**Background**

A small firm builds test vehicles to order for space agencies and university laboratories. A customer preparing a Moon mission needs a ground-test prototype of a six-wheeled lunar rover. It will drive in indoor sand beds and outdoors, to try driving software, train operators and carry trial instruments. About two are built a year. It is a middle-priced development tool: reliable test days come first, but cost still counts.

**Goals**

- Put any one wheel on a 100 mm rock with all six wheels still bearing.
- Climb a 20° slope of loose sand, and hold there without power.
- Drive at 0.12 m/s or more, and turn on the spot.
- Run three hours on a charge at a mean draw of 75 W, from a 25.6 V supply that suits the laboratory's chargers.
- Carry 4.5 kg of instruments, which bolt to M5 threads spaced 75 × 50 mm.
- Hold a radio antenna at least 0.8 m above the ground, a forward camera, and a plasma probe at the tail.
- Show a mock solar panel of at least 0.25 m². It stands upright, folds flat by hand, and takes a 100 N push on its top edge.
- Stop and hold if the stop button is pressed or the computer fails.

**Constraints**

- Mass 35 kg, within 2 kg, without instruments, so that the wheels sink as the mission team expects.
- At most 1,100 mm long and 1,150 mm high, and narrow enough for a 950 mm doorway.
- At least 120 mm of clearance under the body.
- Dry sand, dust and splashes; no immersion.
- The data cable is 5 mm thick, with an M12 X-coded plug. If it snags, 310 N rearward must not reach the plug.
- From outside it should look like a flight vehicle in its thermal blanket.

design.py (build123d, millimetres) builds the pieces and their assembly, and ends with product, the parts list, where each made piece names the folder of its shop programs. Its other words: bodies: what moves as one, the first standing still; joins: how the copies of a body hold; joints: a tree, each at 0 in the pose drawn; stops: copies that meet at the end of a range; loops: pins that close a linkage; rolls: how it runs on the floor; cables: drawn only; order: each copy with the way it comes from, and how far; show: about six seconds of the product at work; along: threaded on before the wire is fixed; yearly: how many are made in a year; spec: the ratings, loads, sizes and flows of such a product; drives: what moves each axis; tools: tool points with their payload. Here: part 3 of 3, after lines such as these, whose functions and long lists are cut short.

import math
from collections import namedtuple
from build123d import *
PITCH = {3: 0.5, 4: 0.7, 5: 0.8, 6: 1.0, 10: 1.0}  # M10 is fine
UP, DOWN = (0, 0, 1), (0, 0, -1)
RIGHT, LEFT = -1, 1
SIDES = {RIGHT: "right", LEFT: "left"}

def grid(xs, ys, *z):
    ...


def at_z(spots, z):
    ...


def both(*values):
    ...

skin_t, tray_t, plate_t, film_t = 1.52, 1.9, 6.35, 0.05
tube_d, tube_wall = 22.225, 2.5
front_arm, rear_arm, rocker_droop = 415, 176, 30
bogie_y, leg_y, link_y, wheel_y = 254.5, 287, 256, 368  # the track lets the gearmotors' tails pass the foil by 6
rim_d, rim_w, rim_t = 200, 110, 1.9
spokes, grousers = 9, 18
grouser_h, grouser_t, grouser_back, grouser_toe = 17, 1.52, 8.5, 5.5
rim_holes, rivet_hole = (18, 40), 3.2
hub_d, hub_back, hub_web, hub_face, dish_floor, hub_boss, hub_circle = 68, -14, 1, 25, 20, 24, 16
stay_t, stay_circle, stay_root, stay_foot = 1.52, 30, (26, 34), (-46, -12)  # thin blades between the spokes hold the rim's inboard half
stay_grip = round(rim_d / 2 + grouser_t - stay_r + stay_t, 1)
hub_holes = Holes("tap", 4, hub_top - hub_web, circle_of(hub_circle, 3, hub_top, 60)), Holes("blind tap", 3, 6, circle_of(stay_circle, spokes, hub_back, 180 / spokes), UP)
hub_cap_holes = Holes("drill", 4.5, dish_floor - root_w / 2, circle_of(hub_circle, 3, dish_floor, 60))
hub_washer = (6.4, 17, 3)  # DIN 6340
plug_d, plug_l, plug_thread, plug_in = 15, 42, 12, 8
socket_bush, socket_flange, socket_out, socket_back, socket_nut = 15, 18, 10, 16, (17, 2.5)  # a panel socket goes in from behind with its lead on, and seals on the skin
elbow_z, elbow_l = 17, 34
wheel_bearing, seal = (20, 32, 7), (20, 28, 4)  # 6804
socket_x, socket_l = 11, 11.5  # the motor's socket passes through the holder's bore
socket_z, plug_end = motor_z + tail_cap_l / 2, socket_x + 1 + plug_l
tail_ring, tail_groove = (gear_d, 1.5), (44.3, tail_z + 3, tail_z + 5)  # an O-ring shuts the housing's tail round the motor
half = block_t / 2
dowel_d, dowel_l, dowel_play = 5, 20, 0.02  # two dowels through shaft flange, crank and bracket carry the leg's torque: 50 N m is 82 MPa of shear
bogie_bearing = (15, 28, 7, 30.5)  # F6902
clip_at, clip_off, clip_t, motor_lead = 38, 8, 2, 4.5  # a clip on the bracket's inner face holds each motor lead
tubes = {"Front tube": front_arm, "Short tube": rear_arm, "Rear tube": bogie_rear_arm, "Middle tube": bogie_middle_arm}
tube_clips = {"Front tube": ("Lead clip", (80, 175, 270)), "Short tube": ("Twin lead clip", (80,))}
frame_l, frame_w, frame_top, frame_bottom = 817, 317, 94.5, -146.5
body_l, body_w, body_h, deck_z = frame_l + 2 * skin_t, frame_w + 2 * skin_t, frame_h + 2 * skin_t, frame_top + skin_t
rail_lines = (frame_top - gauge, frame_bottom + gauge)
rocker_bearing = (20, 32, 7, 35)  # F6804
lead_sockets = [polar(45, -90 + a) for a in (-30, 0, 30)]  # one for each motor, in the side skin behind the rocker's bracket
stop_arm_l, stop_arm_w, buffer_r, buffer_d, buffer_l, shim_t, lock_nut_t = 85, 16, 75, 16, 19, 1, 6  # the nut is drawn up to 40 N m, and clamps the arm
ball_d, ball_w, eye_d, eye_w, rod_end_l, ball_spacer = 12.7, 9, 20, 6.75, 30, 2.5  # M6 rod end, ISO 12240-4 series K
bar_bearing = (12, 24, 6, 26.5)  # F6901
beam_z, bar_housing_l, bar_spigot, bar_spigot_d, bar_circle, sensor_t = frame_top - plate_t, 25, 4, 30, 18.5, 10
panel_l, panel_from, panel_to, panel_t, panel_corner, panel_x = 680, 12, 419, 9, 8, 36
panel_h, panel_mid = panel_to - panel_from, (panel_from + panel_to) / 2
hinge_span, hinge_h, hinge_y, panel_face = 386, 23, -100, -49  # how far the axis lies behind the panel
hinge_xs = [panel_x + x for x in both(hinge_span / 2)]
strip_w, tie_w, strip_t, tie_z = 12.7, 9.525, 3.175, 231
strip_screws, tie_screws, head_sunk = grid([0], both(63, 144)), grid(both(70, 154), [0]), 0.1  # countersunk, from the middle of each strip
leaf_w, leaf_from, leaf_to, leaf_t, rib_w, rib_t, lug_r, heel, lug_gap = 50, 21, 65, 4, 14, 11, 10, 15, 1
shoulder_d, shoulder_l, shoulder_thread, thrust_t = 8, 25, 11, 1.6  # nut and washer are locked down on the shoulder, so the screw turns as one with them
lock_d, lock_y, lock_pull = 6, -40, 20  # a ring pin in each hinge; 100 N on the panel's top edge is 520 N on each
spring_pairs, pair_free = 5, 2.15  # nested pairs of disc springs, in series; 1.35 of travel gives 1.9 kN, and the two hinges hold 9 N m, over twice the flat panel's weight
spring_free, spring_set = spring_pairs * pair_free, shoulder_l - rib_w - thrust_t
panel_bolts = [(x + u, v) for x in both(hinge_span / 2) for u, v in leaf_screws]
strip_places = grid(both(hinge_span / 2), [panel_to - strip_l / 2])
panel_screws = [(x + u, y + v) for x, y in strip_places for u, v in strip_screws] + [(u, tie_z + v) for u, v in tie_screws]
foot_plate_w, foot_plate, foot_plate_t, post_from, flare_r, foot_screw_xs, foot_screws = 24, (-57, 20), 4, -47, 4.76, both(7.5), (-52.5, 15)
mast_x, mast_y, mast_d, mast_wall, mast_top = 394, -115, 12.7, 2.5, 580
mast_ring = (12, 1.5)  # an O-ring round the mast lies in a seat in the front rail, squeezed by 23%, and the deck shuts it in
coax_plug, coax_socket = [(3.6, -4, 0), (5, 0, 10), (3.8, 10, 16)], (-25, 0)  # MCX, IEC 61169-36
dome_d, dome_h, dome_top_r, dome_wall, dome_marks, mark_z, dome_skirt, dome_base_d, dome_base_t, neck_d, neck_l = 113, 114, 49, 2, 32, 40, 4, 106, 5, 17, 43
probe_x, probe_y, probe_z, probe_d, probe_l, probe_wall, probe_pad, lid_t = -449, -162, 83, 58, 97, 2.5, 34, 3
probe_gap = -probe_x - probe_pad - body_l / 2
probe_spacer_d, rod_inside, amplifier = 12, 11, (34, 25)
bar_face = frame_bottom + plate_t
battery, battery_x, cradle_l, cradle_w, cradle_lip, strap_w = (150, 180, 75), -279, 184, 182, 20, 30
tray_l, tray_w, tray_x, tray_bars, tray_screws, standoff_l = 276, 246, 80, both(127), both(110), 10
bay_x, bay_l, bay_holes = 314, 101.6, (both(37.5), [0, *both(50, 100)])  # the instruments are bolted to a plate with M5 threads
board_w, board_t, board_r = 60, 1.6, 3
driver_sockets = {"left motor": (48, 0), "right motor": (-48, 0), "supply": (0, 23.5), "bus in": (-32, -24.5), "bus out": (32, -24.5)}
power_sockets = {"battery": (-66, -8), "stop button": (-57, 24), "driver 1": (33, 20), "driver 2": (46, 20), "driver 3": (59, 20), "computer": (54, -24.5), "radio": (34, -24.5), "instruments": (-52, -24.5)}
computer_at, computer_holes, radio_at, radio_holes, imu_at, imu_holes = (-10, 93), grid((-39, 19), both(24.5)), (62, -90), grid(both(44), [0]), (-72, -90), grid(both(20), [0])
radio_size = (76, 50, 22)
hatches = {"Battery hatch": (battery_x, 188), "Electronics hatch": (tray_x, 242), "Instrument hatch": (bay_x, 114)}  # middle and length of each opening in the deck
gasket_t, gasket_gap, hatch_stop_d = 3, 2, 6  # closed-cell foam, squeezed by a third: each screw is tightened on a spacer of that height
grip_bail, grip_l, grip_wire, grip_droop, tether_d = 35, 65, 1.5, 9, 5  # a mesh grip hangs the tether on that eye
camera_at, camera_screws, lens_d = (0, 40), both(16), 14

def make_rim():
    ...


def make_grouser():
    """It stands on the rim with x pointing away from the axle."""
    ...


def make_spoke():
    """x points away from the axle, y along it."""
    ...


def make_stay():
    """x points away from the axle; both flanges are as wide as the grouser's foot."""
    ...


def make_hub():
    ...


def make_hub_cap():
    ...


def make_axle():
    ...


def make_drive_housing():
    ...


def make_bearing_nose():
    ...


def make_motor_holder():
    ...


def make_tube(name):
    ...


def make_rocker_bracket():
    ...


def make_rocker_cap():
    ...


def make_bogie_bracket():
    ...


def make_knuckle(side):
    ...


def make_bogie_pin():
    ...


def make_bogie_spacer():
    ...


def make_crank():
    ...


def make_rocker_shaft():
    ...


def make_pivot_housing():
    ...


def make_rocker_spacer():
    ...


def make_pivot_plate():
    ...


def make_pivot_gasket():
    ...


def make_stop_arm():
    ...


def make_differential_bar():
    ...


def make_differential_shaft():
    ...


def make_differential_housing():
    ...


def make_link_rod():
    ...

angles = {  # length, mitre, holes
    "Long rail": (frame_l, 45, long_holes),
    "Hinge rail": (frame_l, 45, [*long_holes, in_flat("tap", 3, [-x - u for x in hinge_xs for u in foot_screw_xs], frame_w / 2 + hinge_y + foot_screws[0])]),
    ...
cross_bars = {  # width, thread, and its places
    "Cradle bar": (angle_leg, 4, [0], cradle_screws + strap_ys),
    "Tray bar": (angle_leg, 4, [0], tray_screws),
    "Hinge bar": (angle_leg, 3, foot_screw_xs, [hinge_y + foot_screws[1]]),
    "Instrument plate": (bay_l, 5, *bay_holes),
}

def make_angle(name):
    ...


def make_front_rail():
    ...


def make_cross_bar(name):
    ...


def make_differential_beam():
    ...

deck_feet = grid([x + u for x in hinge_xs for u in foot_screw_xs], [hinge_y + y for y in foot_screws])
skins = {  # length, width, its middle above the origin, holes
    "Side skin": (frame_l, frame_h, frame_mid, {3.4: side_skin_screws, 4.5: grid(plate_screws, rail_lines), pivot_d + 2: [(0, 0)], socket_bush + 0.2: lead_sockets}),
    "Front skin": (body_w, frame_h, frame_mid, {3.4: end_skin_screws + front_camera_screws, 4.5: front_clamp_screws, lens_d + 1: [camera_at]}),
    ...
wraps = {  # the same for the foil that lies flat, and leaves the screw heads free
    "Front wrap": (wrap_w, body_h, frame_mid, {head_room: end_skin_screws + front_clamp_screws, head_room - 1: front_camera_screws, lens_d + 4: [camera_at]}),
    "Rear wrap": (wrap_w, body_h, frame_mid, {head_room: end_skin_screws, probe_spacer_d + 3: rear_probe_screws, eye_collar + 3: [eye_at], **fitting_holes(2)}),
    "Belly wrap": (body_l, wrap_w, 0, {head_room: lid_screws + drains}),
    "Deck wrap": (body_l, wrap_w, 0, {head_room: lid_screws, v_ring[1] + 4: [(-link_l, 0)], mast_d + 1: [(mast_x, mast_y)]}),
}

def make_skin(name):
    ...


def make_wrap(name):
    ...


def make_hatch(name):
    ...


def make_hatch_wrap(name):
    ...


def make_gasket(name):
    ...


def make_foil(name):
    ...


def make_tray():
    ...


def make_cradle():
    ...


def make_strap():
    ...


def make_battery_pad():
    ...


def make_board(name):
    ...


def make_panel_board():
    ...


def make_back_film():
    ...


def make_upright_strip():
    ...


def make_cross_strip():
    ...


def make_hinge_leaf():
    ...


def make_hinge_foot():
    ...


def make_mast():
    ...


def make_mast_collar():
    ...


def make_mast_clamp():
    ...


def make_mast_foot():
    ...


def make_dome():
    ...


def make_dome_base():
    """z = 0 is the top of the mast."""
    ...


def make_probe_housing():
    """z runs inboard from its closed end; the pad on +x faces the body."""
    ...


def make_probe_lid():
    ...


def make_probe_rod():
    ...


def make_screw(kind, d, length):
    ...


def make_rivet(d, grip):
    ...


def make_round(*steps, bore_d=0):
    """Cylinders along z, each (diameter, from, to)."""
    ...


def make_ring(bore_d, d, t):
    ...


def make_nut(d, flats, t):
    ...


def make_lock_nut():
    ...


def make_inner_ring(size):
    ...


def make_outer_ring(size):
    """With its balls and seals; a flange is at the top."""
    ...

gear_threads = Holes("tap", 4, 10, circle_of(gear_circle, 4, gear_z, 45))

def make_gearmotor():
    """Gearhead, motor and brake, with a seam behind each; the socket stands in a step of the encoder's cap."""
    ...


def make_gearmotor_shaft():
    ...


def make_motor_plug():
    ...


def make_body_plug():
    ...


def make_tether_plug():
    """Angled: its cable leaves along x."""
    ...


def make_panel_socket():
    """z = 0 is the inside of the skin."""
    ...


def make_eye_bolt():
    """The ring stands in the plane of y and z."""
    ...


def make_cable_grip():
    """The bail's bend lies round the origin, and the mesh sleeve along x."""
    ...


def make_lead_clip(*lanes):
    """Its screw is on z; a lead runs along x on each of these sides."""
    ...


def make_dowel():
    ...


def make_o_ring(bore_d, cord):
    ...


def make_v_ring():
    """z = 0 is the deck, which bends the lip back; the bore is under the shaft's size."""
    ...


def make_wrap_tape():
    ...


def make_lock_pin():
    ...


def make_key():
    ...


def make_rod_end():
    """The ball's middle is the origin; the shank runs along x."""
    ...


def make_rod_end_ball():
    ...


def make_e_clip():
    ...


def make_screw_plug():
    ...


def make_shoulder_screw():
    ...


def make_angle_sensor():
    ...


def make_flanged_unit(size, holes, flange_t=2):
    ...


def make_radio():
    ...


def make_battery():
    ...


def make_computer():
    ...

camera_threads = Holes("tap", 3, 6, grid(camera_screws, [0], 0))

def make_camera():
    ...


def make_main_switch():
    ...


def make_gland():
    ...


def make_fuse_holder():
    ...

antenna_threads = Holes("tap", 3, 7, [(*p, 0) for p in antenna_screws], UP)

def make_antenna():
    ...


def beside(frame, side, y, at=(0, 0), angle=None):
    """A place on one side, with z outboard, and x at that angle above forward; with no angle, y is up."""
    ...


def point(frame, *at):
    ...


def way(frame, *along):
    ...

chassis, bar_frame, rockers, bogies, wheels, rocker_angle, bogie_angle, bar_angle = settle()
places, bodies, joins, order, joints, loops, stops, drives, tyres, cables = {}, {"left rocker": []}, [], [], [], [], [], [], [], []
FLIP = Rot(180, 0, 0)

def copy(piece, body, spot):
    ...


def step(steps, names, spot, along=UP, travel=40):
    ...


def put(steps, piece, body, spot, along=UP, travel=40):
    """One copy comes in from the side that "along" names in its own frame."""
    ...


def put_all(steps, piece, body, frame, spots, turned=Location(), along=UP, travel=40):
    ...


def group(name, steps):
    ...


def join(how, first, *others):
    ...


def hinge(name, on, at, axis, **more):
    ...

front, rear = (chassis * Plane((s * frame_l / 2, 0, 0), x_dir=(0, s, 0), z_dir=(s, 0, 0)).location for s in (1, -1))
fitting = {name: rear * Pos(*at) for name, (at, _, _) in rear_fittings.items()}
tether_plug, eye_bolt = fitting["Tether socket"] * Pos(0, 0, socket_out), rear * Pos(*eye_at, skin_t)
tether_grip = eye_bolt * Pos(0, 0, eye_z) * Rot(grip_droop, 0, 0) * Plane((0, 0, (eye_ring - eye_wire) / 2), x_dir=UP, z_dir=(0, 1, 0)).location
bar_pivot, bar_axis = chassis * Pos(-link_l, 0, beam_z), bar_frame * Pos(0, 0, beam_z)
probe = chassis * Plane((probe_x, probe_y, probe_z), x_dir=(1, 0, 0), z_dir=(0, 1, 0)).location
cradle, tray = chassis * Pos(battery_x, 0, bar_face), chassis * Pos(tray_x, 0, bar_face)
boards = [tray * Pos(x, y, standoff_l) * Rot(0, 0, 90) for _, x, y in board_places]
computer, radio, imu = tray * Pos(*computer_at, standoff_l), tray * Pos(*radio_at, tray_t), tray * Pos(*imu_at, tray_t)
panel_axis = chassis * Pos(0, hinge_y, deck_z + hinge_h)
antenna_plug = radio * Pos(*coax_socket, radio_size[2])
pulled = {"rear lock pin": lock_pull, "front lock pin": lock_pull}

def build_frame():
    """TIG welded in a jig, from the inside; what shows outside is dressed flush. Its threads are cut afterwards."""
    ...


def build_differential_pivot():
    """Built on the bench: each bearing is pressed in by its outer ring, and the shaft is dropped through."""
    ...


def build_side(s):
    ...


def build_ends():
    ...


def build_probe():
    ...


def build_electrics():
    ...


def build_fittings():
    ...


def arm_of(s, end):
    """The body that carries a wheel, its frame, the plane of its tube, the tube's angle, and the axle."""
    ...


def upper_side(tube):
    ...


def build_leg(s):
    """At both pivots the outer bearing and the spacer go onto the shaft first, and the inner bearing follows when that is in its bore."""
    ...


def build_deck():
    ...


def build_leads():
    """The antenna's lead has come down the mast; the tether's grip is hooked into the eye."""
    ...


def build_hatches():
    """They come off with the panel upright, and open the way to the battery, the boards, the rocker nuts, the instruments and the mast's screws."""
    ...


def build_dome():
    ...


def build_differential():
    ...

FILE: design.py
def build_panel():
    steps, face = [], panel_axis * Pos(panel_x, panel_face, 0) * Rot(90, 0, 0)
    back = face * Pos(0, 0, -panel_t - film_t)
    board = put(steps, "Panel board", "panel", face * Pos(0, 0, -panel_t))
    films = [put(steps, f"{which} face film", "panel", face * Pos(0, panel_mid, 0)) for which in ("Rear", "Middle", "Front")]
    join("glue", board, *films, put(steps, "Back film", "panel", back, DOWN))
    put_all(steps, "Upright strip", "panel", face, strip_places)
    put(steps, "Cross strip", "panel", face * Pos(0, tie_z, film_t))
    put_all(steps, "Wood screw 3x10", "panel", face, at_z(panel_screws, strip_t - head_sunk))
    pivots = grid(hinge_xs, [0], 0)
    leaves = put_all(steps, "Hinge leaf", "panel", panel_axis, pivots, along=(0, -1, 0), travel=80)
    put_all(steps, "Button screw M4x20", "panel", face, at_z(panel_bolts, leaf_t))
    put_all(steps, "Large washer M4", "panel", back, at_z(panel_bolts, 0), FLIP)
    put_all(steps, "Lock nut M4", "panel", back, at_z(panel_bolts, -1), FLIP)
    feet = put_all(order, "Hinge foot", "chassis", panel_axis, pivots)
    put_all(order, "Button screw M3x10, thread lock", "chassis", chassis, at_z(deck_feet, deck_z + foot_plate_t))
    step(order, group("panel", steps), panel_axis)
    rearward, forward = Rot(0, -90, 0), Rot(0, 90, 0)
    on_axis = lambda x: [(hinge_x + x, 0, 0) for hinge_x in hinge_xs]
    washers = put_all(order, "Friction washer", "chassis", panel_axis, on_axis(lug_gap / 2), rearward, (1, 0, 0), 25)
    put_all(order, "Washer M8", "chassis", panel_axis, on_axis(-rib_w / 2), rearward, travel=10)
    put_all(order, "Disc spring pack", "chassis", panel_axis, on_axis(-rib_w / 2 - thrust_t), rearward, travel=10)
    put_all(order, "Shoulder screw", "chassis", panel_axis, on_axis(-rib_w / 2 - thrust_t - spring_set), rearward, travel=40)
    put_all(order, "Washer M6", "chassis", panel_axis, on_axis(rib_w / 2), forward, travel=15)
    put_all(order, "Nut M6, thread lock", "chassis", panel_axis, on_axis(rib_w / 2 + thrust_t), forward, travel=15)
    for name, x, turned in zip(pulled, hinge_xs, (rearward, forward)):
        lock = panel_axis * Pos(x, lock_y, 0) * turned * Pos(0, 0, rib_w / 2)
        put(order, "Panel lock pin", name, lock, travel=25)
        joints.append({"name": name, "type": "slide", "on": "chassis", "moves": name, "at": lock.position, "axis": way(lock, *UP), "range": [0, lock_pull], "loose": True})  # its detent ball keeps it in until it is pulled
    hinge("panel", "chassis", point(panel_axis, panel_x, 0, 0), way(chassis, -1, 0, 0), range=[0, 90], holds_by=[washers[0], leaves[0]], after=pulled)
    stops.extend({"joint": "panel", "at": a, "between": [leaves[0], feet[0]]} for a in (0, 90))


def build_wheel(s, end):
    """From the outside in: the grousers are riveted to the bare rim, the spokes are screwed into it, and the hub slides over their roots."""
    wheel, spin, steps = f"{SIDES[s]} {end} wheel", wheels[s, end], []
    stations = [spin * Rot(0, 0, 360 * k / grousers) for k in range(grousers)]  # spokes and stays take turns under the grousers

    def fasten(piece, station, side):
        put_all(steps, piece, wheel, station, [(rim_d / 2 + grouser_t, 0, side * z) for z in rim_holes], Rot(0, 90, 0), travel=20)

    tyre = [put(steps, "Rim", wheel, spin)]
    for k, station in enumerate(stations):
        tyre.append(put(steps, "Grouser", wheel, station * Pos(rim_d / 2, 0, 0), (1, 0, 0), 20))
        fasten("Grouser rivet", station, 1 if k % 2 else -1)
    for station in stations[::2]:
        steps.append({"put": [copy("Spoke", wheel, station * Rot(90, 0, 0))], "path": [way(station, -2, 0, 0), way(station, 0, 0, 70)]})
        fasten("Button screw M3x8, thread lock", station, 1)
    put(steps, "Hub", wheel, spin, DOWN, 80)
    put(steps, "Hub cap", wheel, spin, travel=50)
    put_all(steps, "Button screw M4x16, thread lock", wheel, spin, hub_cap_holes.spots)
    for station in stations[1::2]:
        steps.append({"put": [copy("Stay", wheel, station)], "path": [way(station, -2, 0, 0), way(station, 0, 0, -50)]})
        fasten("Stay rivet", station, -1)
    put_all(steps, "Button screw M3x6, thread lock", wheel, spin, at_z(hub_holes[1].spots, hub_back - stay_t), FLIP)
    step(order, group(wheel, steps), spin, travel=90)
    put(order, "Hub washer", wheel, spin * Pos(0, 0, dish_floor))
    put(order, "Button screw M6x16, thread lock", wheel, spin * Pos(0, 0, dish_floor + hub_washer[2]))
    if (s, end) != (RIGHT, "front"):
        tyres.append([wheel, *tyre])


build_frame()
build_electrics()
build_differential_pivot()
for side in SIDES:
    build_side(side)
build_ends()
build_probe()
build_fittings()
for side in SIDES:
    build_leg(side)
build_deck()
build_differential()
build_panel()
build_dome()
build_leads()
build_hatches()
for side, which in wheels:
    build_wheel(side, which)


# Battery rail: 25.6 V (29.2 V full), 10.3 A at most; pack > main fuse (20 A) > main switch > power board (15 A fuse), 2.5 mm2 leads.
# Charging: 29.2 V, 3 A; socket > charge fuse (5 A) > the pack's protection.
# Drive rail: the battery rail behind the power board's 30 A relay and soft start, 2.2 A peak to each of three driver boards.
# Brake rail: the battery rail behind a 1 A fuse and a switch of its own, 0.2 A to each driver board; three cores of 1 mm2 carry both rails.
#   The stop button breaks the relay's 12 V coil. It and the watchdog also clear a latch that cuts both rails, so the springs apply the brakes;
#   only a new start signal from the computer sets the latch again. The computer reads back the button and the relay's contact.
# 5 V, 2 A from the power board: computer; through that the camera, inertial sensor, angle sensor and probe.
# 12 V, 1 A from the power board: relay, and radio, which feeds the antenna by a coaxial lead up the mast; its MCX plug passes the mast's bore.
# Instruments: the battery rail, 2 A, behind a 3 A fuse on the power board. Their socket, the radio's and the stop button's each take a different plug.
# Gearmotors (held to 1.1 A, which is 12 N m): one driver board to each axle; a ten-core lead takes three phases, two brake lines, 5 V, ground
#   and three Hall lines. It is made in two on the bench: from the board to a sealed socket in the side skin, and from there, with an M12 plug at each end,
#   along the outside of the leg to the motor.
# CAN: computer > front, middle and rear driver, where a jumper ends the bus. Ethernet: computer > radio, and computer > tether socket.
# The tether unplugs at the rear skin; its grip hands any pull to the eye bolt in the frame, and a slack bend lies between grip and plug.
# Each lead ends in a keyed plug, and is tied to the frame, clear of the hatchways; ties and the plugs inside the body are not drawn


def cable(d, finish, corners):
    """A cable through corners (body, point), bent at each on 3.4 diameters."""
    points = [p for _, p in corners]
    heading = [(b - a).normalized() for a, b in zip(points, points[1:])]
    through = [[corners[0][0], points[0], heading[0]]]
    for (body, p), a, b in zip(corners[1:], heading, heading[1:]):
        cut = max(3.4 * d * math.tan(math.radians(a.get_angle(b)) / 2), 2.5)
        through += [[body, p - a * cut, a], [body, p + b * cut, b]]
    cables.append({"d": d, "finish": finish, "through": through + [[corners[-1][0], points[-1], heading[-1]]]})


def on(body, frame, *spots):
    return [(body, point(frame, *p)) for p in spots]


def fixed(*spots):
    return on("chassis", chassis, *spots)


def rising(frame, at, to):
    """From a plug on the tray straight up to that height in the chassis."""
    start = (chassis.inverse() * frame * Pos(*at)).position
    return fixed(tuple(start), (start.X, start.Y, to))


def socket(board, name, to):
    return rising(boards[board], (*{**driver_sockets, **power_sockets}[name], board_t + 7), to)


def port(x, y, to):
    """A plug on the computer."""
    return rising(computer, (x, y, board_t + (15 if x > 20 else 8)), to)


def wire(d, finish, start, end, *between):
    cable(d, finish, [*start, *fixed(*between), *end[::-1]])


def in_clip(body, tube, x, lane, face):
    return on(body, tube, *[(x + u, lane * clip_off * upper_side(tube), -face - 1 - motor_lead / 2) for u in both(14)])


def wire_motor(s, end, driver):
    """Outside, the lead stands straight out from its plug and turns along the leg: that corner is the rocker's slack."""
    rocker, name, (x, z) = f"{SIDES[s]} rocker", f"{end.capitalize()} tube", lead_sockets[driver]
    body, frame, y, angle, _ = arm_of(s, end)
    tube, lane = beside(frame, s, y, angle=angle), 1 if end == "rear" else -1
    at_skin = lambda *spots: fixed(*[(x, s * (frame_w / 2 + out), z - sag) for out, sag in spots])
    wire(motor_lead, "black rubber", socket(driver, f"{SIDES[s]} motor", -58), at_skin((-socket_back, 0), (-45, 0)))
    run = at_skin((socket_out, 0), (socket_out + plug_l + 8, 0), (108, 3 if end == "rear" else 12))
    if end == "front":
        run += [corner for at in tube_clips[name][1] for corner in in_clip(rocker, tube, at, lane, tube_d / 2)]
    else:
        short, behind = beside(rockers[s], s, leg_y, angle=180 + rocker_droop), bogie_y - half - 9  # the bogie's slack lies between it and the body
        run += in_clip(rocker, short, tube_clips["Short tube"][1][0], lane, tube_d / 2)
        run += on(rocker, short, (rear_arm - 45, lane * clip_off * upper_side(short), behind - leg_y - 12))
        run += on(body, beside(frame, s, behind), *([(s * 8, 28, -16), (s * 8, -2, -2)] if end == "middle" else [(0, 22, 0)]))
        run += in_clip(body, tube, clip_at, 1, half)
    run += on(body, tube, *[(tubes[name] - along, 0, wheel_y + socket_z - y) for along in (plug_end + 25, socket_x + socket_l)])
    cable(motor_lead, "black rubber", run)


for side in SIDES:
    for driver, which in enumerate(("rear", "middle", "front")):
        wire_motor(side, which, driver)
pack = lambda x, y, to: rising(cradle, (x, y, tray_t + battery[2]), to)
behind_skin = lambda name, x, depth, to: on("chassis", fitting[name], (x, 0, -depth), (x, 0, -to))
wire(3.5, "red plastic", pack(-45, -76, -10), behind_skin("Main fuse", 3, 38, 80))
wire(3.5, "red plastic", behind_skin("Main fuse", -3, 38, 58), behind_skin("Main switch", 8, 24, 58))
wire(3.5, "red plastic", behind_skin("Main switch", -8, 24, 44), socket(3, "battery", -35), (-364, 116, -30), (100, 116, -30))
wire(3.5, "black plastic", pack(50, -76, -40), socket(3, "battery", -45))
wire(2.5, "red plastic", pack(-25, -80, -35), behind_skin("Charge fuse", 3, 38, 65))
wire(2.5, "red plastic", behind_skin("Charge fuse", -3, 38, 52), behind_skin("Charge socket", 3, 18, 52))
wire(2.5, "black plastic", behind_skin("Charge socket", -3, 18, 65), pack(-40, 78, -35))
wire(4, "yellow plastic", behind_skin("Stop button", 0, 38, 60), socket(3, "stop button", -25), (-300, 112, 30), (100, 112, 30))
for driver in range(3):
    wire(4.5, "red plastic", socket(3, f"driver {3 - driver}", -70 - 8 * driver), socket(driver, "supply", -70 - 8 * driver))
wire(3, "blue plastic", port(-30, -24.5, -95), socket(2, "bus out", -95))

for driver in (2, 1):
    wire(3, "blue plastic", socket(driver, "bus in", -100), socket(driver - 1, "bus out", -100))
wire(4.5, "red plastic", socket(3, "computer", -88), port(10, -24.5, -88))
wire(4, "red plastic", socket(3, "radio", -80), rising(radio, (25, 0, radio_size[2]), -80))
wire(5, "blue plastic", port(33, -16, -52), rising(radio, (0, 0, radio_size[2]), -52))
wire(3, "grey plastic", port(-22, -24.5, -35), rising(imu, (0, 0, 14), -35))
wire(3, "grey plastic", port(-14, -24.5, -20), on("chassis", bar_pivot, (0, 0, -bar_housing_l - sensor_t), (0, 0, -60)))
wire(4, "black plastic", port(33, 0, -30), on("chassis", front, (*camera_at, -24), (*camera_at, -41)), (240, 124, 20), (367, 124, 40))
coax_z = rail_lines[1] - 3.5
wire(2.8, "black plastic", rising(antenna_plug, (0, 0, coax_plug[-1][2]), -72), fixed((mast_x, mast_y, mast_top + dome_base_t), (mast_x, mast_y, coax_z), (mast_x - 35, mast_y, coax_z)), (250, mast_y, -72))
probe_lead = on("chassis", probe, (0, 0, probe_l), (0, 0, probe_l + 14), (-14, -26, probe_l + 22), (8, -29, probe_l + 42), (28, -10, probe_l + 70))
probe_lead += on("chassis", fitting["Probe gland"], (0, 0, 42), (0, 0, -30))
wire(3, "black plastic", probe_lead, port(-6, -24.5, -10), (-376, 108, 50), (-150, 108, 45))
wire(1.5, "white plastic", on("chassis", probe, (0, 0, probe_l - amplifier[1])), on("chassis", probe, (0, 0, rod_inside)))
wire(tether_d, "grey rubber", port(33, 16, -80), behind_skin("Tether socket", 0, socket_back, 60), (-120, 109, -80))
on_sand = on("chassis", Location(), (-590, 20, 52), (-700, 75, 2.6), (-870, 30, 2.6))
cable(tether_d, "grey rubber", on("chassis", tether_plug, (elbow_l, 0, elbow_z)) + on("chassis", tether_grip, (-6, 0, 25), (20, 0, 0), (grip_bail + grip_l + 8, 0, 0)) + on_sand)


def copies(name, shape):
    return [spot * shape for spot in places[name]]


if __name__ == "__main__":
    assembly = Compound(children=[
        *copies("Long rail", make_angle("Long rail")),  # Long rail
        *copies("Hinge rail", make_angle("Hinge rail")),  # Hinge rail
        *copies("Front sill", make_angle("Front sill")),  # Front sill
        *copies("Front rail", make_front_rail()),  # Front rail
        *copies("Rear sill", make_angle("Rear sill")),  # Rear sill
        *copies("Rear rail", make_angle("Rear rail")),  # Rear rail
        *copies("Corner post", make_angle("Corner post")),  # Corner post
        *copies("Cradle bar", make_cross_bar("Cradle bar")),  # Cradle bar
        *copies("Tray bar", make_cross_bar("Tray bar")),  # Tray bar
        *copies("Hinge bar", make_cross_bar("Hinge bar")),  # Hinge bar
        *copies("Instrument plate", make_cross_bar("Instrument plate")),  # Instrument plate
        *copies("Differential beam", make_differential_beam()),  # Differential beam
        *copies("Side skin", make_skin("Side skin")),  # Side skin
        *copies("Front skin", make_skin("Front skin")),  # Front skin
        *copies("Rear skin", make_skin("Rear skin")),  # Rear skin
        *copies("Floor", make_skin("Floor")),  # Floor
        *copies("Deck", make_skin("Deck")),  # Deck
        *copies("Side wrap", make_foil("Side wrap")),  # Side wrap
        *copies("Front wrap", make_wrap("Front wrap")),  # Front wrap
        *copies("Rear wrap", make_wrap("Rear wrap")),  # Rear wrap
        *copies("Deck wrap", make_wrap("Deck wrap")),  # Deck wrap
        *copies("Belly wrap", make_wrap("Belly wrap")),  # Belly wrap
        *copies("Battery hatch", make_hatch("Battery hatch")),  # Battery hatch
        *copies("Electronics hatch", make_hatch("Electronics hatch")),  # Electronics hatch
        *copies("Instrument hatch", make_hatch("Instrument hatch")),  # Instrument hatch
        *copies("Battery hatch wrap", make_hatch_wrap("Battery hatch")),  # Battery hatch wrap
        *copies("Electronics hatch wrap", make_hatch_wrap("Electronics hatch")),  # Electronics hatch wrap
        *copies("Instrument hatch wrap", make_hatch_wrap("Instrument hatch")),  # Instrument hatch wrap
        *copies("Battery hatch gasket", make_gasket("Battery hatch")),  # Battery hatch gasket
        *copies("Electronics hatch gasket", make_gasket("Electronics hatch")),  # Electronics hatch gasket
        *copies("Instrument hatch gasket", make_gasket("Instrument hatch")),  # Instrument hatch gasket
        *copies("Pivot gasket", make_pivot_gasket()),  # Pivot gasket
        *copies("Pivot plate", make_pivot_plate()),  # Pivot plate
        *copies("Pivot housing", make_pivot_housing()),  # Pivot housing
        *copies("Rocker spacer", make_rocker_spacer()),  # Rocker spacer
        *copies("Rocker shaft", make_rocker_shaft()),  # Rocker shaft
        *copies("Stop arm", make_stop_arm()),  # Stop arm
        *copies("Crank", make_crank()),  # Crank
        *copies("Rocker bracket", make_rocker_bracket()),  # Rocker bracket
        *copies("Rocker cap", make_rocker_cap()),  # Rocker cap
        *copies("Front tube", make_tube("Front tube")),  # Front tube
        *copies("Short tube", make_tube("Short tube")),  # Short tube
        *copies("Middle tube", make_tube("Middle tube")),  # Middle tube
        *copies("Rear tube", make_tube("Rear tube")),  # Rear tube
        *copies("Right knuckle", make_knuckle(RIGHT)),  # Right knuckle
        *copies("Left knuckle", make_knuckle(LEFT)),  # Left knuckle
        *copies("Bogie pin", make_bogie_pin()),  # Bogie pin
        *copies("Bogie spacer", make_bogie_spacer()),  # Bogie spacer
        *copies("Bogie bracket", make_bogie_bracket()),  # Bogie bracket
        *copies("Motor holder", make_motor_holder()),  # Motor holder
        *copies("Drive housing", make_drive_housing()),  # Drive housing
        *copies("Bearing nose", make_bearing_nose()),  # Bearing nose
        *copies("Axle", make_axle()),  # Axle
        *copies("Hub", make_hub()),  # Hub
        *copies("Hub cap", make_hub_cap()),  # Hub cap
        *copies("Spoke", make_spoke()),  # Spoke
        *copies("Stay", make_stay()),  # Stay
        *copies("Rim", make_rim()),  # Rim
        *copies("Grouser", make_grouser()),  # Grouser
        *copies("Differential housing", make_differential_housing()),  # Differential housing
        *copies("Differential shaft", make_differential_shaft()),  # Differential shaft
        *copies("Differential bar", make_differential_bar()),  # Differential bar
        *copies("Link rod", make_link_rod()),  # Link rod
        *copies("Panel board", make_panel_board()),  # Panel board
        *copies("Back film", make_back_film()),  # Back film
        *copies("Rear face film", make_foil("Rear face film")),  # Rear face film
        *copies("Middle face film", make_foil("Middle face film")),  # Middle face film
        *copies("Front face film", make_foil("Front face film")),  # Front face film
        *copies("Upright strip", make_upright_strip()),  # Upright strip
        *copies("Cross strip", make_cross_strip()),  # Cross strip
        *copies("Hinge leaf", make_hinge_leaf()),  # Hinge leaf
        *copies("Hinge foot", make_hinge_foot()),  # Hinge foot
        *copies("Mast", make_mast()),  # Mast
        *copies("Mast collar", make_mast_collar()),  # Mast collar
        *copies("Mast clamp", make_mast_clamp()),  # Mast clamp
        *copies("Mast foot", make_mast_foot()),  # Mast foot
        *copies("Dome base", make_dome_base()),  # Dome base
        *copies("Dome", make_dome()),  # Dome
        *copies("Probe housing", make_probe_housing()),  # Probe housing
        *copies("Probe lid", make_probe_lid()),  # Probe lid
        *copies("Probe rod", make_probe_rod()),  # Probe rod
        *copies("Tray", make_tray()),  # Tray
        *copies("Battery cradle", make_cradle()),  # Battery cradle
        *copies("Battery strap", make_strap()),  # Battery strap
        *copies("Battery pad", make_battery_pad()),  # Battery pad
        *copies("Motor driver board", make_board("Motor driver board")),  # Motor driver board
        *copies("Power board", make_board("Power board")),  # Power board
        *copies("Wheel bearing inner ring", make_inner_ring(wheel_bearing)),  # Wheel bearing inner ring
        *copies("Wheel bearing outer ring", make_outer_ring(wheel_bearing)),  # Wheel bearing outer ring
        *copies("Bogie bearing inner ring", make_inner_ring(bogie_bearing)),  # Bogie bearing inner ring
        *copies("Bogie bearing outer ring", make_outer_ring(bogie_bearing)),  # Bogie bearing outer ring
        *copies("Rocker bearing inner ring", make_inner_ring(rocker_bearing)),  # Rocker bearing inner ring
        *copies("Rocker bearing outer ring", make_outer_ring(rocker_bearing)),  # Rocker bearing outer ring
        *copies("Differential bearing inner ring", make_inner_ring(bar_bearing)),  # Differential bearing inner ring
        *copies("Differential bearing outer ring", make_outer_ring(bar_bearing)),  # Differential bearing outer ring
        *copies("Gearmotor", make_gearmotor()),  # Gearmotor
        *copies("Gearmotor shaft", make_gearmotor_shaft()),  # Gearmotor shaft
        *copies("Rod end", make_rod_end()),  # Rod end
        *copies("Rod end ball", make_rod_end_ball()),  # Rod end ball
        *copies("Battery", make_battery()),  # Battery
        *copies("Computer", make_computer()),  # Computer
        *copies("Antenna", make_antenna()),  # Antenna
        *copies("Angle sensor", make_angle_sensor()),  # Angle sensor
        *copies("Camera", make_camera()),  # Camera
        *copies("Main switch", make_main_switch()),  # Main switch
        *copies("Screw plug", make_screw_plug()),  # Screw plug
        *copies("Radio", make_radio()),  # Radio
        *copies("Inertial sensor", make_flanged_unit((28, 28, 14), imu_holes)),  # Inertial sensor
        *copies("Probe amplifier", make_round((amplifier[0], 0, amplifier[1]))),  # Probe amplifier
        *copies("Stop button", make_round((20, -39.5, -14), (22, -14, 0), (29, 0, 9), (18, 9, 15), (38, 15, 27))),  # Stop button
        *copies("Stop button nut", make_nut(22, 27, 5)),  # Stop button nut
        *copies("Switch nut", make_nut(12, 14, 2.5)),  # Switch nut
        *copies("Charge socket", make_round((12, -19.5, -10), (16, -10, 0), (19, 0, 2), (16, 2, 8))),  # Charge socket
        *copies("Socket nut", make_nut(16, 19, 3)),  # Socket nut
        *copies("Tether socket", make_panel_socket()),  # Tether socket
        *copies("Tether plug", make_tether_plug()),  # Tether plug
        *copies("Eye bolt", make_eye_bolt()),  # Eye bolt
        *copies("Cable grip", make_cable_grip()),  # Cable grip
        *copies("Antenna plug", make_round(*coax_plug)),  # Antenna plug
        *copies("Probe gland", make_gland()),  # Probe gland
        *copies("Main fuse", make_fuse_holder()),  # Main fuse
        *copies("Charge fuse", make_fuse_holder()),  # Charge fuse
        *copies("Fuse holder nut", make_nut(12, 15, 3)),  # Fuse holder nut
        *copies("Gland nut", make_nut(12, 18, 6)),  # Gland nut
        *copies("Lead socket", make_panel_socket()),  # Lead socket
        *copies("Panel socket nut", make_nut(socket_bush, *socket_nut)),  # Panel socket nut
        *copies("Body plug", make_body_plug()),  # Body plug
        *copies("Motor plug", make_motor_plug()),  # Motor plug
        *copies("Lead clip", make_lead_clip(1)),  # Lead clip
        *copies("Twin lead clip", make_lead_clip(-1, 1)),  # Twin lead clip
        *copies("Wrap tape", make_wrap_tape()),  # Wrap tape
        *copies("Tail O-ring", make_o_ring(*tail_ring)),  # Tail O-ring
        *copies("Mast O-ring", make_o_ring(*mast_ring)),  # Mast O-ring
        *copies("V-ring", make_v_ring()),  # V-ring
        *copies("Lip seal", make_ring(*seal)),  # Lip seal
        *copies("Hub key", make_key()),  # Hub key
        *copies("Dowel pin", make_dowel()),  # Dowel pin
        *copies("Shaft nut, thread lock", make_lock_nut()),  # Shaft nut, thread lock
        *copies("E-clip", make_e_clip()),  # E-clip
        *copies("Shim ring", make_ring(20.05, 28, shim_t)),  # Shim ring
        *copies("Rocker buffer", make_ring(6.2, buffer_d, buffer_l)),  # Rocker buffer
        *copies("Ball spacer", make_ring(6.1, 9, ball_spacer)),  # Ball spacer
        *copies("Probe spacer", make_ring(4.3, probe_spacer_d, probe_gap)),  # Probe spacer
        *copies("Hatch stop", make_ring(3.2, hatch_stop_d, gasket_gap)),  # Hatch stop
        *copies("Friction washer", make_ring(shoulder_d + 0.2, 2 * lug_r, lug_gap)),  # Friction washer
        *copies("Panel lock pin", make_lock_pin()),  # Panel lock pin
        *copies("Sensor magnet", make_round((6, 0, 3))),  # Sensor magnet
        *copies("Standoff", make_ring(3, 4.2, standoff_l)),  # Standoff
        *copies("Clinch nut", make_round((4.2, -0.9, 0), (6.3, 0, 1.5), bore_d=3)),  # Clinch nut
        *copies("Heat-set insert", make_round((5, -6, 0), bore_d=4)),  # Heat-set insert
        *copies("Grouser rivet", make_rivet(3, rim_t + grouser_t)),  # Grouser rivet
        *copies("Stay rivet", make_rivet(3, stay_grip)),  # Stay rivet
        *copies("Hub washer", make_ring(*hub_washer)),  # Hub washer
        *copies("Large washer M4", make_ring(4.3, 12, 1)),  # Large washer M4
        *copies("Large washer M6", make_ring(6.4, 18, 1.6)),  # Large washer M6
        *copies("Washer M6", make_ring(6.4, 12, thrust_t)),  # Washer M6
        *copies("Washer M8", make_ring(8.4, 16, thrust_t)),  # Washer M8
        *copies("Disc spring pack", make_ring(shoulder_d + 0.2, 16, spring_set)),  # Disc spring pack
        *copies("Nut M4", make_nut(4, 7, 3.2)),  # Nut M4
        *copies("Lock nut M4", make_nut(4, 7, 5)),  # Lock nut M4
        *copies("Nut M6, thread lock", make_nut(6, 10, 5.2)),  # Nut M6, thread lock
        *copies("Lock nut M6", make_nut(6, 10, 7)),  # Lock nut M6
        *copies("Jam nut M6", make_nut(6, 10, 3)),  # Jam nut M6
        *copies("Button screw M3x6, thread lock", make_screw("ISO7380", 3, 6)),  # Button screw M3x6, thread lock
        *copies("Button screw M3x8, thread lock", make_screw("ISO7380", 3, 8)),  # Button screw M3x8, thread lock
        *copies("Button screw M3x10, thread lock", make_screw("ISO7380", 3, 10)),  # Button screw M3x10, thread lock
        *copies("Button screw M3x12", make_screw("ISO7380", 3, 12)),  # Button screw M3x12
        *copies("Button screw M3x5, thread lock", make_screw("ISO7380", 3, 5)),  # Button screw M3x5, thread lock
        *copies("Button screw M4x8, thread lock", make_screw("ISO7380", 4, 8)),  # Button screw M4x8, thread lock
        *copies("Button screw M4x12, thread lock", make_screw("ISO7380", 4, 12)),  # Button screw M4x12, thread lock
        *copies("Button screw M4x16, thread lock", make_screw("ISO7380", 4, 16)),  # Button screw M4x16, thread lock
        *copies("Button screw M4x20", make_screw("ISO7380", 4, 20)),  # Button screw M4x20
        *copies("Button screw M6x25", make_screw("ISO7380", 6, 25)),  # Button screw M6x25
        *copies("Button screw M6x16, thread lock", make_screw("ISO7380", 6, 16)),  # Button screw M6x16, thread lock
        *copies("Shoulder screw", make_shoulder_screw()),  # Shoulder screw
        *copies("Button screw M6x12, thread lock", make_screw("ISO7380", 6, 12)),  # Button screw M6x12, thread lock
        *copies("Cap screw M3x16, thread lock", make_screw("ISO4762", 3, 16)),  # Cap screw M3x16, thread lock
        *copies("Cap screw M3x45, thread lock", make_screw("ISO4762", 3, 45)),  # Cap screw M3x45, thread lock
        *copies("Cap screw M4x12, thread lock", make_screw("ISO4762", 4, 12)),  # Cap screw M4x12, thread lock
        *copies("Cap screw M4x16", make_screw("ISO4762", 4, 16)),  # Cap screw M4x16
        *copies("Cap screw M4x16, thread lock", make_screw("ISO4762", 4, 16)),  # Cap screw M4x16, thread lock
        *copies("Cap screw M4x20, thread lock", make_screw("ISO4762", 4, 20)),  # Cap screw M4x20, thread lock
        *copies("Cap screw M5x12, thread lock", make_screw("ISO4762", 5, 12)),  # Cap screw M5x12, thread lock
        *copies("Cap screw M6x25, thread lock", make_screw("ISO4762", 6, 25)),  # Cap screw M6x25, thread lock
        *copies("Cap screw M6x30", make_screw("ISO4762", 6, 30)),  # Cap screw M6x30
        *copies("Countersunk screw M4x12, thread lock", make_screw("ISO10642", 4, 12)),  # Countersunk screw M4x12, thread lock
        *copies("Set screw M4x6, thread lock", make_screw("ISO4026", 4, 6)),  # Set screw M4x6, thread lock
        *copies("Tapping screw 2.9x9.5", make_screw("TAPPING", 2.9, 9.5)),  # Tapping screw 2.9x9.5
        *copies("Tapping screw 2.9x13", make_screw("TAPPING", 2.9, 13)),  # Tapping screw 2.9x13
        *copies("Wood screw 3x10", make_screw("WOOD", 3, 10)),  # Wood screw 3x10
    ])


def thread(male, d, pitch, start, end):
    return {"male": male, "d": d, "pitch": pitch, "from": start, "to": end}


def threads_of(holes):
    return [thread(False, holes.d, PITCH[holes.d], p, Vector(p) + Vector(holes.along) * holes.depth) for p in holes.spots]


def bought(name, finish, material, grams, *threads):
    return {"bought": name, "finish": finish, "material": material, "grams": grams, **({"threads": threads} if threads else {})}


def rolled(distance):
    return {"roll": distance, "right front wheel": math.degrees(distance / (rim_d / 2 + grouser_h))}


def bearing(piece, name, grams=None):
    return {f"{piece} {ring} ring": bought(name, "steel", "bearing steel 100Cr6", share * grams) if grams else {"bought": name} for ring, share in (("inner", 0.3), ("outer", 0.7))}


ALLOY, SHEET, STAINLESS, BRIGHT, BLUE = "aluminium 6061-T6", "aluminium 5052-H32", "stainless steel 303", "aluminium", "#1f7fee paint"
GOLD = "#f08c14 chrome"  # the film is sold metallised and dyed, not plated
GEARMOTOR = "brushless DC gear motor 42 mm, IP65, 24 V 30 W, four stages 294:1, 12 mm keyed shaft, with Hall encoder, spring-applied brake (0.1 N m, 24 V 2.5 W) and M12 socket"
ROD_END = "rod end bearing M6 female, ISO 12240-4 K"
plug_screw = thread(True, plug_thread, 1, (0, 0, 0), (0, 0, -plug_in))
socket_threads = thread(True, socket_bush, 1, (0, 0, 0), (0, 0, socket_out)), thread(False, plug_thread, 1, (0, 0, socket_out), (0, 0, socket_out - plug_in - 1))
made_pieces = {
    (ALLOY, BRIGHT): ["Spoke", "Hub", "Hub cap", "Drive housing", "Bearing nose", *tubes, "Crank", "Pivot housing", "Pivot plate", "Rocker spacer", "Bogie spacer", "Differential bar", "Differential housing",
                      *angles, *cross_bars, "Differential beam", "Hinge leaf", "Hinge foot", "Mast", "Mast collar", "Mast clamp", "Mast foot"],
    (ALLOY, BLUE): ["Motor holder", "Rocker bracket", "Rocker cap", "Bogie bracket", "Right knuckle", "Left knuckle"],
    (ALLOY, "#9a9ea8 paint"): ["Upright strip", "Cross strip"],
    (SHEET, "#1d1c20 paint"): ["Rim"],
    (SHEET, "polished aluminium"): ["Grouser", "Stay"],
    (SHEET, BRIGHT): [*skins, *hatches, "Tray", "Battery cradle", "Battery strap"],
    (STAINLESS, "stainless steel"): ["Axle", "Rocker shaft", "Bogie pin", "Differential shaft", "Link rod"],
    ("stainless steel 304", "stainless steel"): ["Stop arm", "Probe rod"],
    ("PET", GOLD): ["Side wrap", *wraps, *[f"{name} wrap" for name in hatches]],
    ("PET", "#2c2c30 plastic"): ["Rear face film", "Middle face film", "Front face film", "Back film"],
    ("plywood", "#2c2c30 paint"): ["Panel board"],
    ("ASA", "#0c0d12 plastic"): ["Dome", "Dome base"],
    ("ASA", "#ee1515 plastic"): ["Probe housing", "Probe lid"],
    ("foam", "black foam"): ["Battery pad", "Pivot gasket", *[f"{name} gasket" for name in hatches]],
    ("FR4", "green"): ["Motor driver board", "Power board"],
}
SCREWS = {"Button": "ISO7380", "Cap": "ISO4762", "Countersunk": "ISO10642", "Set": "ISO4026", "Tapping": "TAPPING", "Wood": "WOOD"}
stainless_parts = {
    "Gland nut": "ISO4035 M12x1.5", "E-clip": "DIN6799 9", "Standoff": "STANDOFF M3x10", "Dowel pin": f"ISO2338 {dowel_d}x{dowel_l}",
    "Clinch nut": "CLINCH M3", "Washer M6": "ISO7089 M6", "Washer M8": "ISO7089 M8",
    "Nut M4": "ISO4032 M4", "Nut M6, thread lock": "ISO4032 M6", "Lock nut M4": "ISO10511 M4", "Lock nut M6": "ISO7040 M6", "Jam nut M6": "ISO4035 M6",
    **{name: f"{SCREWS[name.split()[0]]} {name.split()[2].rstrip(',')}" for name in places if name.split()[0] in SCREWS and name.split()[1] == "screw"},
}

product = {
    "name": "Six-wheeled lunar rover prototype",
    "yearly": 2,
    "pieces": {
        **{name: {"folder": name.lower().replace(" ", "_"), "material": material, "finish": finish} for (material, finish), names in made_pieces.items() for name in names},
        **{name: {"bought": standard, "finish": "stainless steel"} for name, standard in stainless_parts.items()},
        **bearing("Wheel bearing", "BEARING 6804"),  # the sealed kind, 2RS
        **bearing("Bogie bearing", "flanged ball bearing F6902-2RS 15x28x7", 19),
        **bearing("Rocker bearing", "flanged ball bearing F6804-2RS 20x32x7", 20),
        **bearing("Differential bearing", "flanged ball bearing F6901-2RS 12x24x6", 12),
        "Gearmotor": bought(GEARMOTOR, "dark grey paint", "steel", 820, *threads_of(gear_threads), thread(True, plug_thread, 1, (socket_x, 0, socket_z), (socket_x + socket_l, 0, socket_z))),
        "Gearmotor shaft": bought(GEARMOTOR, "steel", "steel", 35),
        "Rod end": bought(ROD_END, "zinc steel", "steel", 21, thread(False, 6, 1, (rod_end_l, 0, 0), (rod_end_l - 14, 0, 0))),
        "Rod end ball": bought(ROD_END, "steel", "bearing steel 100Cr6", 5),
        "Grouser rivet": {"bought": f"RIVET 3x{rim_t + grouser_t:g}", "finish": BRIGHT},
        "Stay rivet": {"bought": f"RIVET 3x{stay_grip:g}", "finish": BRIGHT},
        "Heat-set insert": {"bought": "INSERT M4x6"},
        "Sensor magnet": {"bought": "MAGNET 6x3"},  # magnetised across its diameter
        "Probe gland": {"bought": "GLAND M12"},
        "Lip seal": bought("radial shaft seal {}x{}x{} NBR".format(*seal), "black rubber", "rubber NBR", 3),
        "Tail O-ring": {"bought": "ORING {:g}x{:g}".format(*tail_ring)},
        "Mast O-ring": {"bought": "ORING {:g}x{:g}".format(*mast_ring)},
        "V-ring": bought("V-ring shaft seal V-16 A, NBR", "black rubber", "rubber NBR", 0.8),
        "Motor plug": bought("circular cable plug M12 female, 12 pole, IP67, 30 V 1.5 A", "black plastic", "TPU", 14, thread(False, plug_thread, 1, (0, 0, 0), (0, 0, socket_l - 1))),
        "Body plug": bought("circular cable plug M12 male, 12 pole, IP67, 30 V 1.5 A", "black plastic", "TPU", 14, plug_screw),
        "Tether plug": bought("angled cable plug M12 male, X-coded for Ethernet, IP67", "black plastic", "TPU", 22, plug_screw),
        "Lead socket": bought("panel socket M12, 12 pole, IP67, 30 V 1.5 A, sealed rear mount, with its lead", "chrome", "zinc", 16, *socket_threads),
        "Tether socket": bought("panel socket M12, X-coded for Ethernet, IP67, sealed rear mount, with its RJ45 lead and cap", "chrome", "zinc", 18, *socket_threads),
        "Panel socket nut": bought("panel nut M15x1", "chrome", "brass C360", 1.6, thread(False, socket_bush, 1, (0, 0, 0), (0, 0, socket_nut[1]))),
        "Antenna plug": bought("coaxial plug MCX 50 ohm, on the antenna's lead", "brass", "brass C360", 1.5),
        "Eye bolt": bought("eye bolt DIN 580 M6", "stainless steel", "stainless steel 304", 28, thread(True, 6, 1, (0, 0, 0), (0, 0, -13))),
        "Cable grip": bought("wire mesh cable grip for 4 to 6 cable, with a bail that opens, 800 N", "stainless steel", "stainless steel 304", 9),
        "Lead clip": bought("nylon P-clip for 4.5 cable, M3", "black plastic", "PA6", 0.3),
        "Twin lead clip": bought("nylon twin clip for two 4.5 cables, M3", "black plastic", "PA6", 0.5),
        "Wrap tape": bought("double-sided foam tape 9x3, off the roll", "grey foam", "foam", 6),
        "Hub key": bought("parallel key DIN 6885 A 4x4x16", "steel", "steel C45", 1.9),
        "Hub washer": bought("thick washer DIN 6340 M6 6.4x17x3", "stainless steel", "stainless steel 304", 4.6),
        "Large washer M4": bought("washer ISO 7093 M4 4.3x12x1", "stainless steel", "stainless steel 304", 0.8),
        "Large washer M6": bought("washer ISO 7093 M6 6.4x18x1.6", "stainless steel", "stainless steel 304", 2.8),
        "Shim ring": bought("shim ring DIN 988 20x28x1", "steel", "spring steel", 2.4),
        "Shaft nut, thread lock": bought("shaft nut DIN 981 KM4 M20x1", "steel", "steel", 20, thread(False, 20, 1, (0, 0, 0), (0, 0, lock_nut_t))),
        "Screw plug": bought("screw plug DIN 908 M10x1", "blackened steel", "steel", 6, thread(True, 10, 1, (0, 0, 0), (0, 0, -8))),
        "Rocker buffer": bought("rubber buffer 16x19 on a steel sleeve 10x6.2", "black rubber", "rubber NR", 10),
        "Ball spacer": bought("rod end spacer 6x9x2.5", "stainless steel", "stainless steel 304", 0.7),
        "Probe spacer": bought("spacer 4.3x12x5", BRIGHT, ALLOY, 1.3),
        "Hatch stop": bought(f"spacer 3.2x{hatch_stop_d}x{gasket_gap}", BRIGHT, ALLOY, 0.1),
        "Friction washer": bought("fibre friction washer 8.2x20x1", "brown plastic", "phenolic laminate", 0.4),
        "Disc spring pack": bought(f"disc springs DIN 2093 A 16x8.2x0.9, {spring_pairs} nested pairs in series, free height {spring_free:g}", "steel", "stainless spring steel 301", 10.5),
        "Shoulder screw": bought(f"socket shoulder screw ISO 7379 {shoulder_d}x{shoulder_l} M6", "stainless steel", "stainless steel 304", 17, thread(True, 6, 1, (0, 0, -shoulder_l), (0, 0, -shoulder_l - shoulder_thread))),
        "Panel lock pin": bought("ball detent pin 6x14 with pull ring", "stainless steel", "stainless steel 304", 9),
        "Battery": bought("LiFePO4 battery 25.6 V 10 Ah with BMS protection, thermistor and carrying handle", "#2458b8 plastic", "ABS", 2400),
        "Computer": bought("single-board computer 5 V 7 W with CAN and Ethernet", "green plastic", "FR4", 70),
        "Radio": bought("2.4 GHz radio modem 12 V 5 W, MCX socket", "dark grey paint", ALLOY, 130),
        "Antenna": bought("2.4 GHz dipole antenna on a flange, with 1.1 m of RG316 lead", "white plastic", "ABS", 35, *threads_of(antenna_threads)),
        "Inertial sensor": bought("inertial measurement unit 5 V 0.3 W", "red paint", ALLOY, 25),
        "Angle sensor": bought("magnetic rotary encoder 5 V, 12 bit", "black plastic", "PBT-GF30", 18),
        "Camera": bought("USB camera 5 V 1 W", "black plastic", ALLOY, 45, *threads_of(camera_threads)),
        "Probe amplifier": bought("Langmuir probe preamplifier 5 V 0.2 W, potted", "black plastic", "ABS", 35),
        "Stop button": bought("latching emergency stop button 22 mm, 1 NC, 24 V 3 A", "red plastic", "PA6", 45, thread(True, 22, 1.5, (0, 0, 0), (0, 0, -14))),
        "Stop button nut": bought("panel nut M22x1.5", "black plastic", "PA6", 3, thread(False, 22, 1.5, (0, 0, 0), (0, 0, 5))),
        "Main switch": bought("toggle switch 30 V DC 20 A, M12 bush", "chrome", "PA6", 28, thread(True, 12, 0.75, (0, 0, 0), (0, 0, 11))),
        **{name: bought(f"panel fuse holder M12 with a 6.3x32 fuse, 32 V DC {amps} A", "black plastic", "PA6", 12, thread(True, 12, 1, (0, 0, 0), (0, 0, -12))) for name, amps in (("Main fuse", 20), ("Charge fuse", 5))},
        "Fuse holder nut": bought("panel nut M12x1", "black plastic", "PA6", 0.5, thread(False, 12, 1, (0, 0, 0), (0, 0, 3))),
        "Switch nut": bought("panel nut M12x0.75", "chrome", "brass C360", 1.2, thread(False, 12, 0.75, (0, 0, 0), (0, 0, 2.5))),
        "Charge socket": bought("circular charging socket 16 mm, 2 pole, 30 V 5 A", "chrome", "zinc", 12, thread(True, 16, 1, (0, 0, 0), (0, 0, -10))),
        "Socket nut": bought("panel nut M16x1", "chrome", "brass C360", 3, thread(False, 16, 1, (0, 0, 0), (0, 0, 3))),
    },
    "bodies": bodies,
    "joins": joins,
    "joints": sorted(joints, key=lambda joint: ["left rocker", "chassis", "right rocker", "left bogie", "right bogie"].index(joint["on"])),
    "loops": loops,
    "stops": stops,
    "drives": drives,
    "rolls": {"along": [1, 0, 0], "wheels": tyres},
    "tools": [{"on": "Instrument plate-1", "at": point(chassis, bay_x, 0, bar_face), "payload_kg": 4.5}],  # the instruments' bay
    "cables": cables,
    "order": order,
    "show": [
        {"move": {**rolled(246), "right rocker": -7.6, "right bogie": 25}, "seconds": 1.5, "steady": True},
        {"move": {**rolled(492), "right bogie": 3}, "seconds": 1.5, "steady": True},
        {"move": {**rolled(738), "right rocker": 0, "right bogie": 0}, "seconds": 1.5, "steady": True},
        {"move": pulled, "seconds": 0.5},
        {"move": {"panel": 90}, "seconds": 1.5},
    ],
    "spec": {"grams": 35000, "volts": 25.6, "watts": 75, "run_hours": 3, "use": "outdoor",
             "loads": [{"on": "Eye bolt-1", "newtons": 310, "way": [-1, 0, 0]}]},  # a snagged tether, with the drives at their rated torque
}
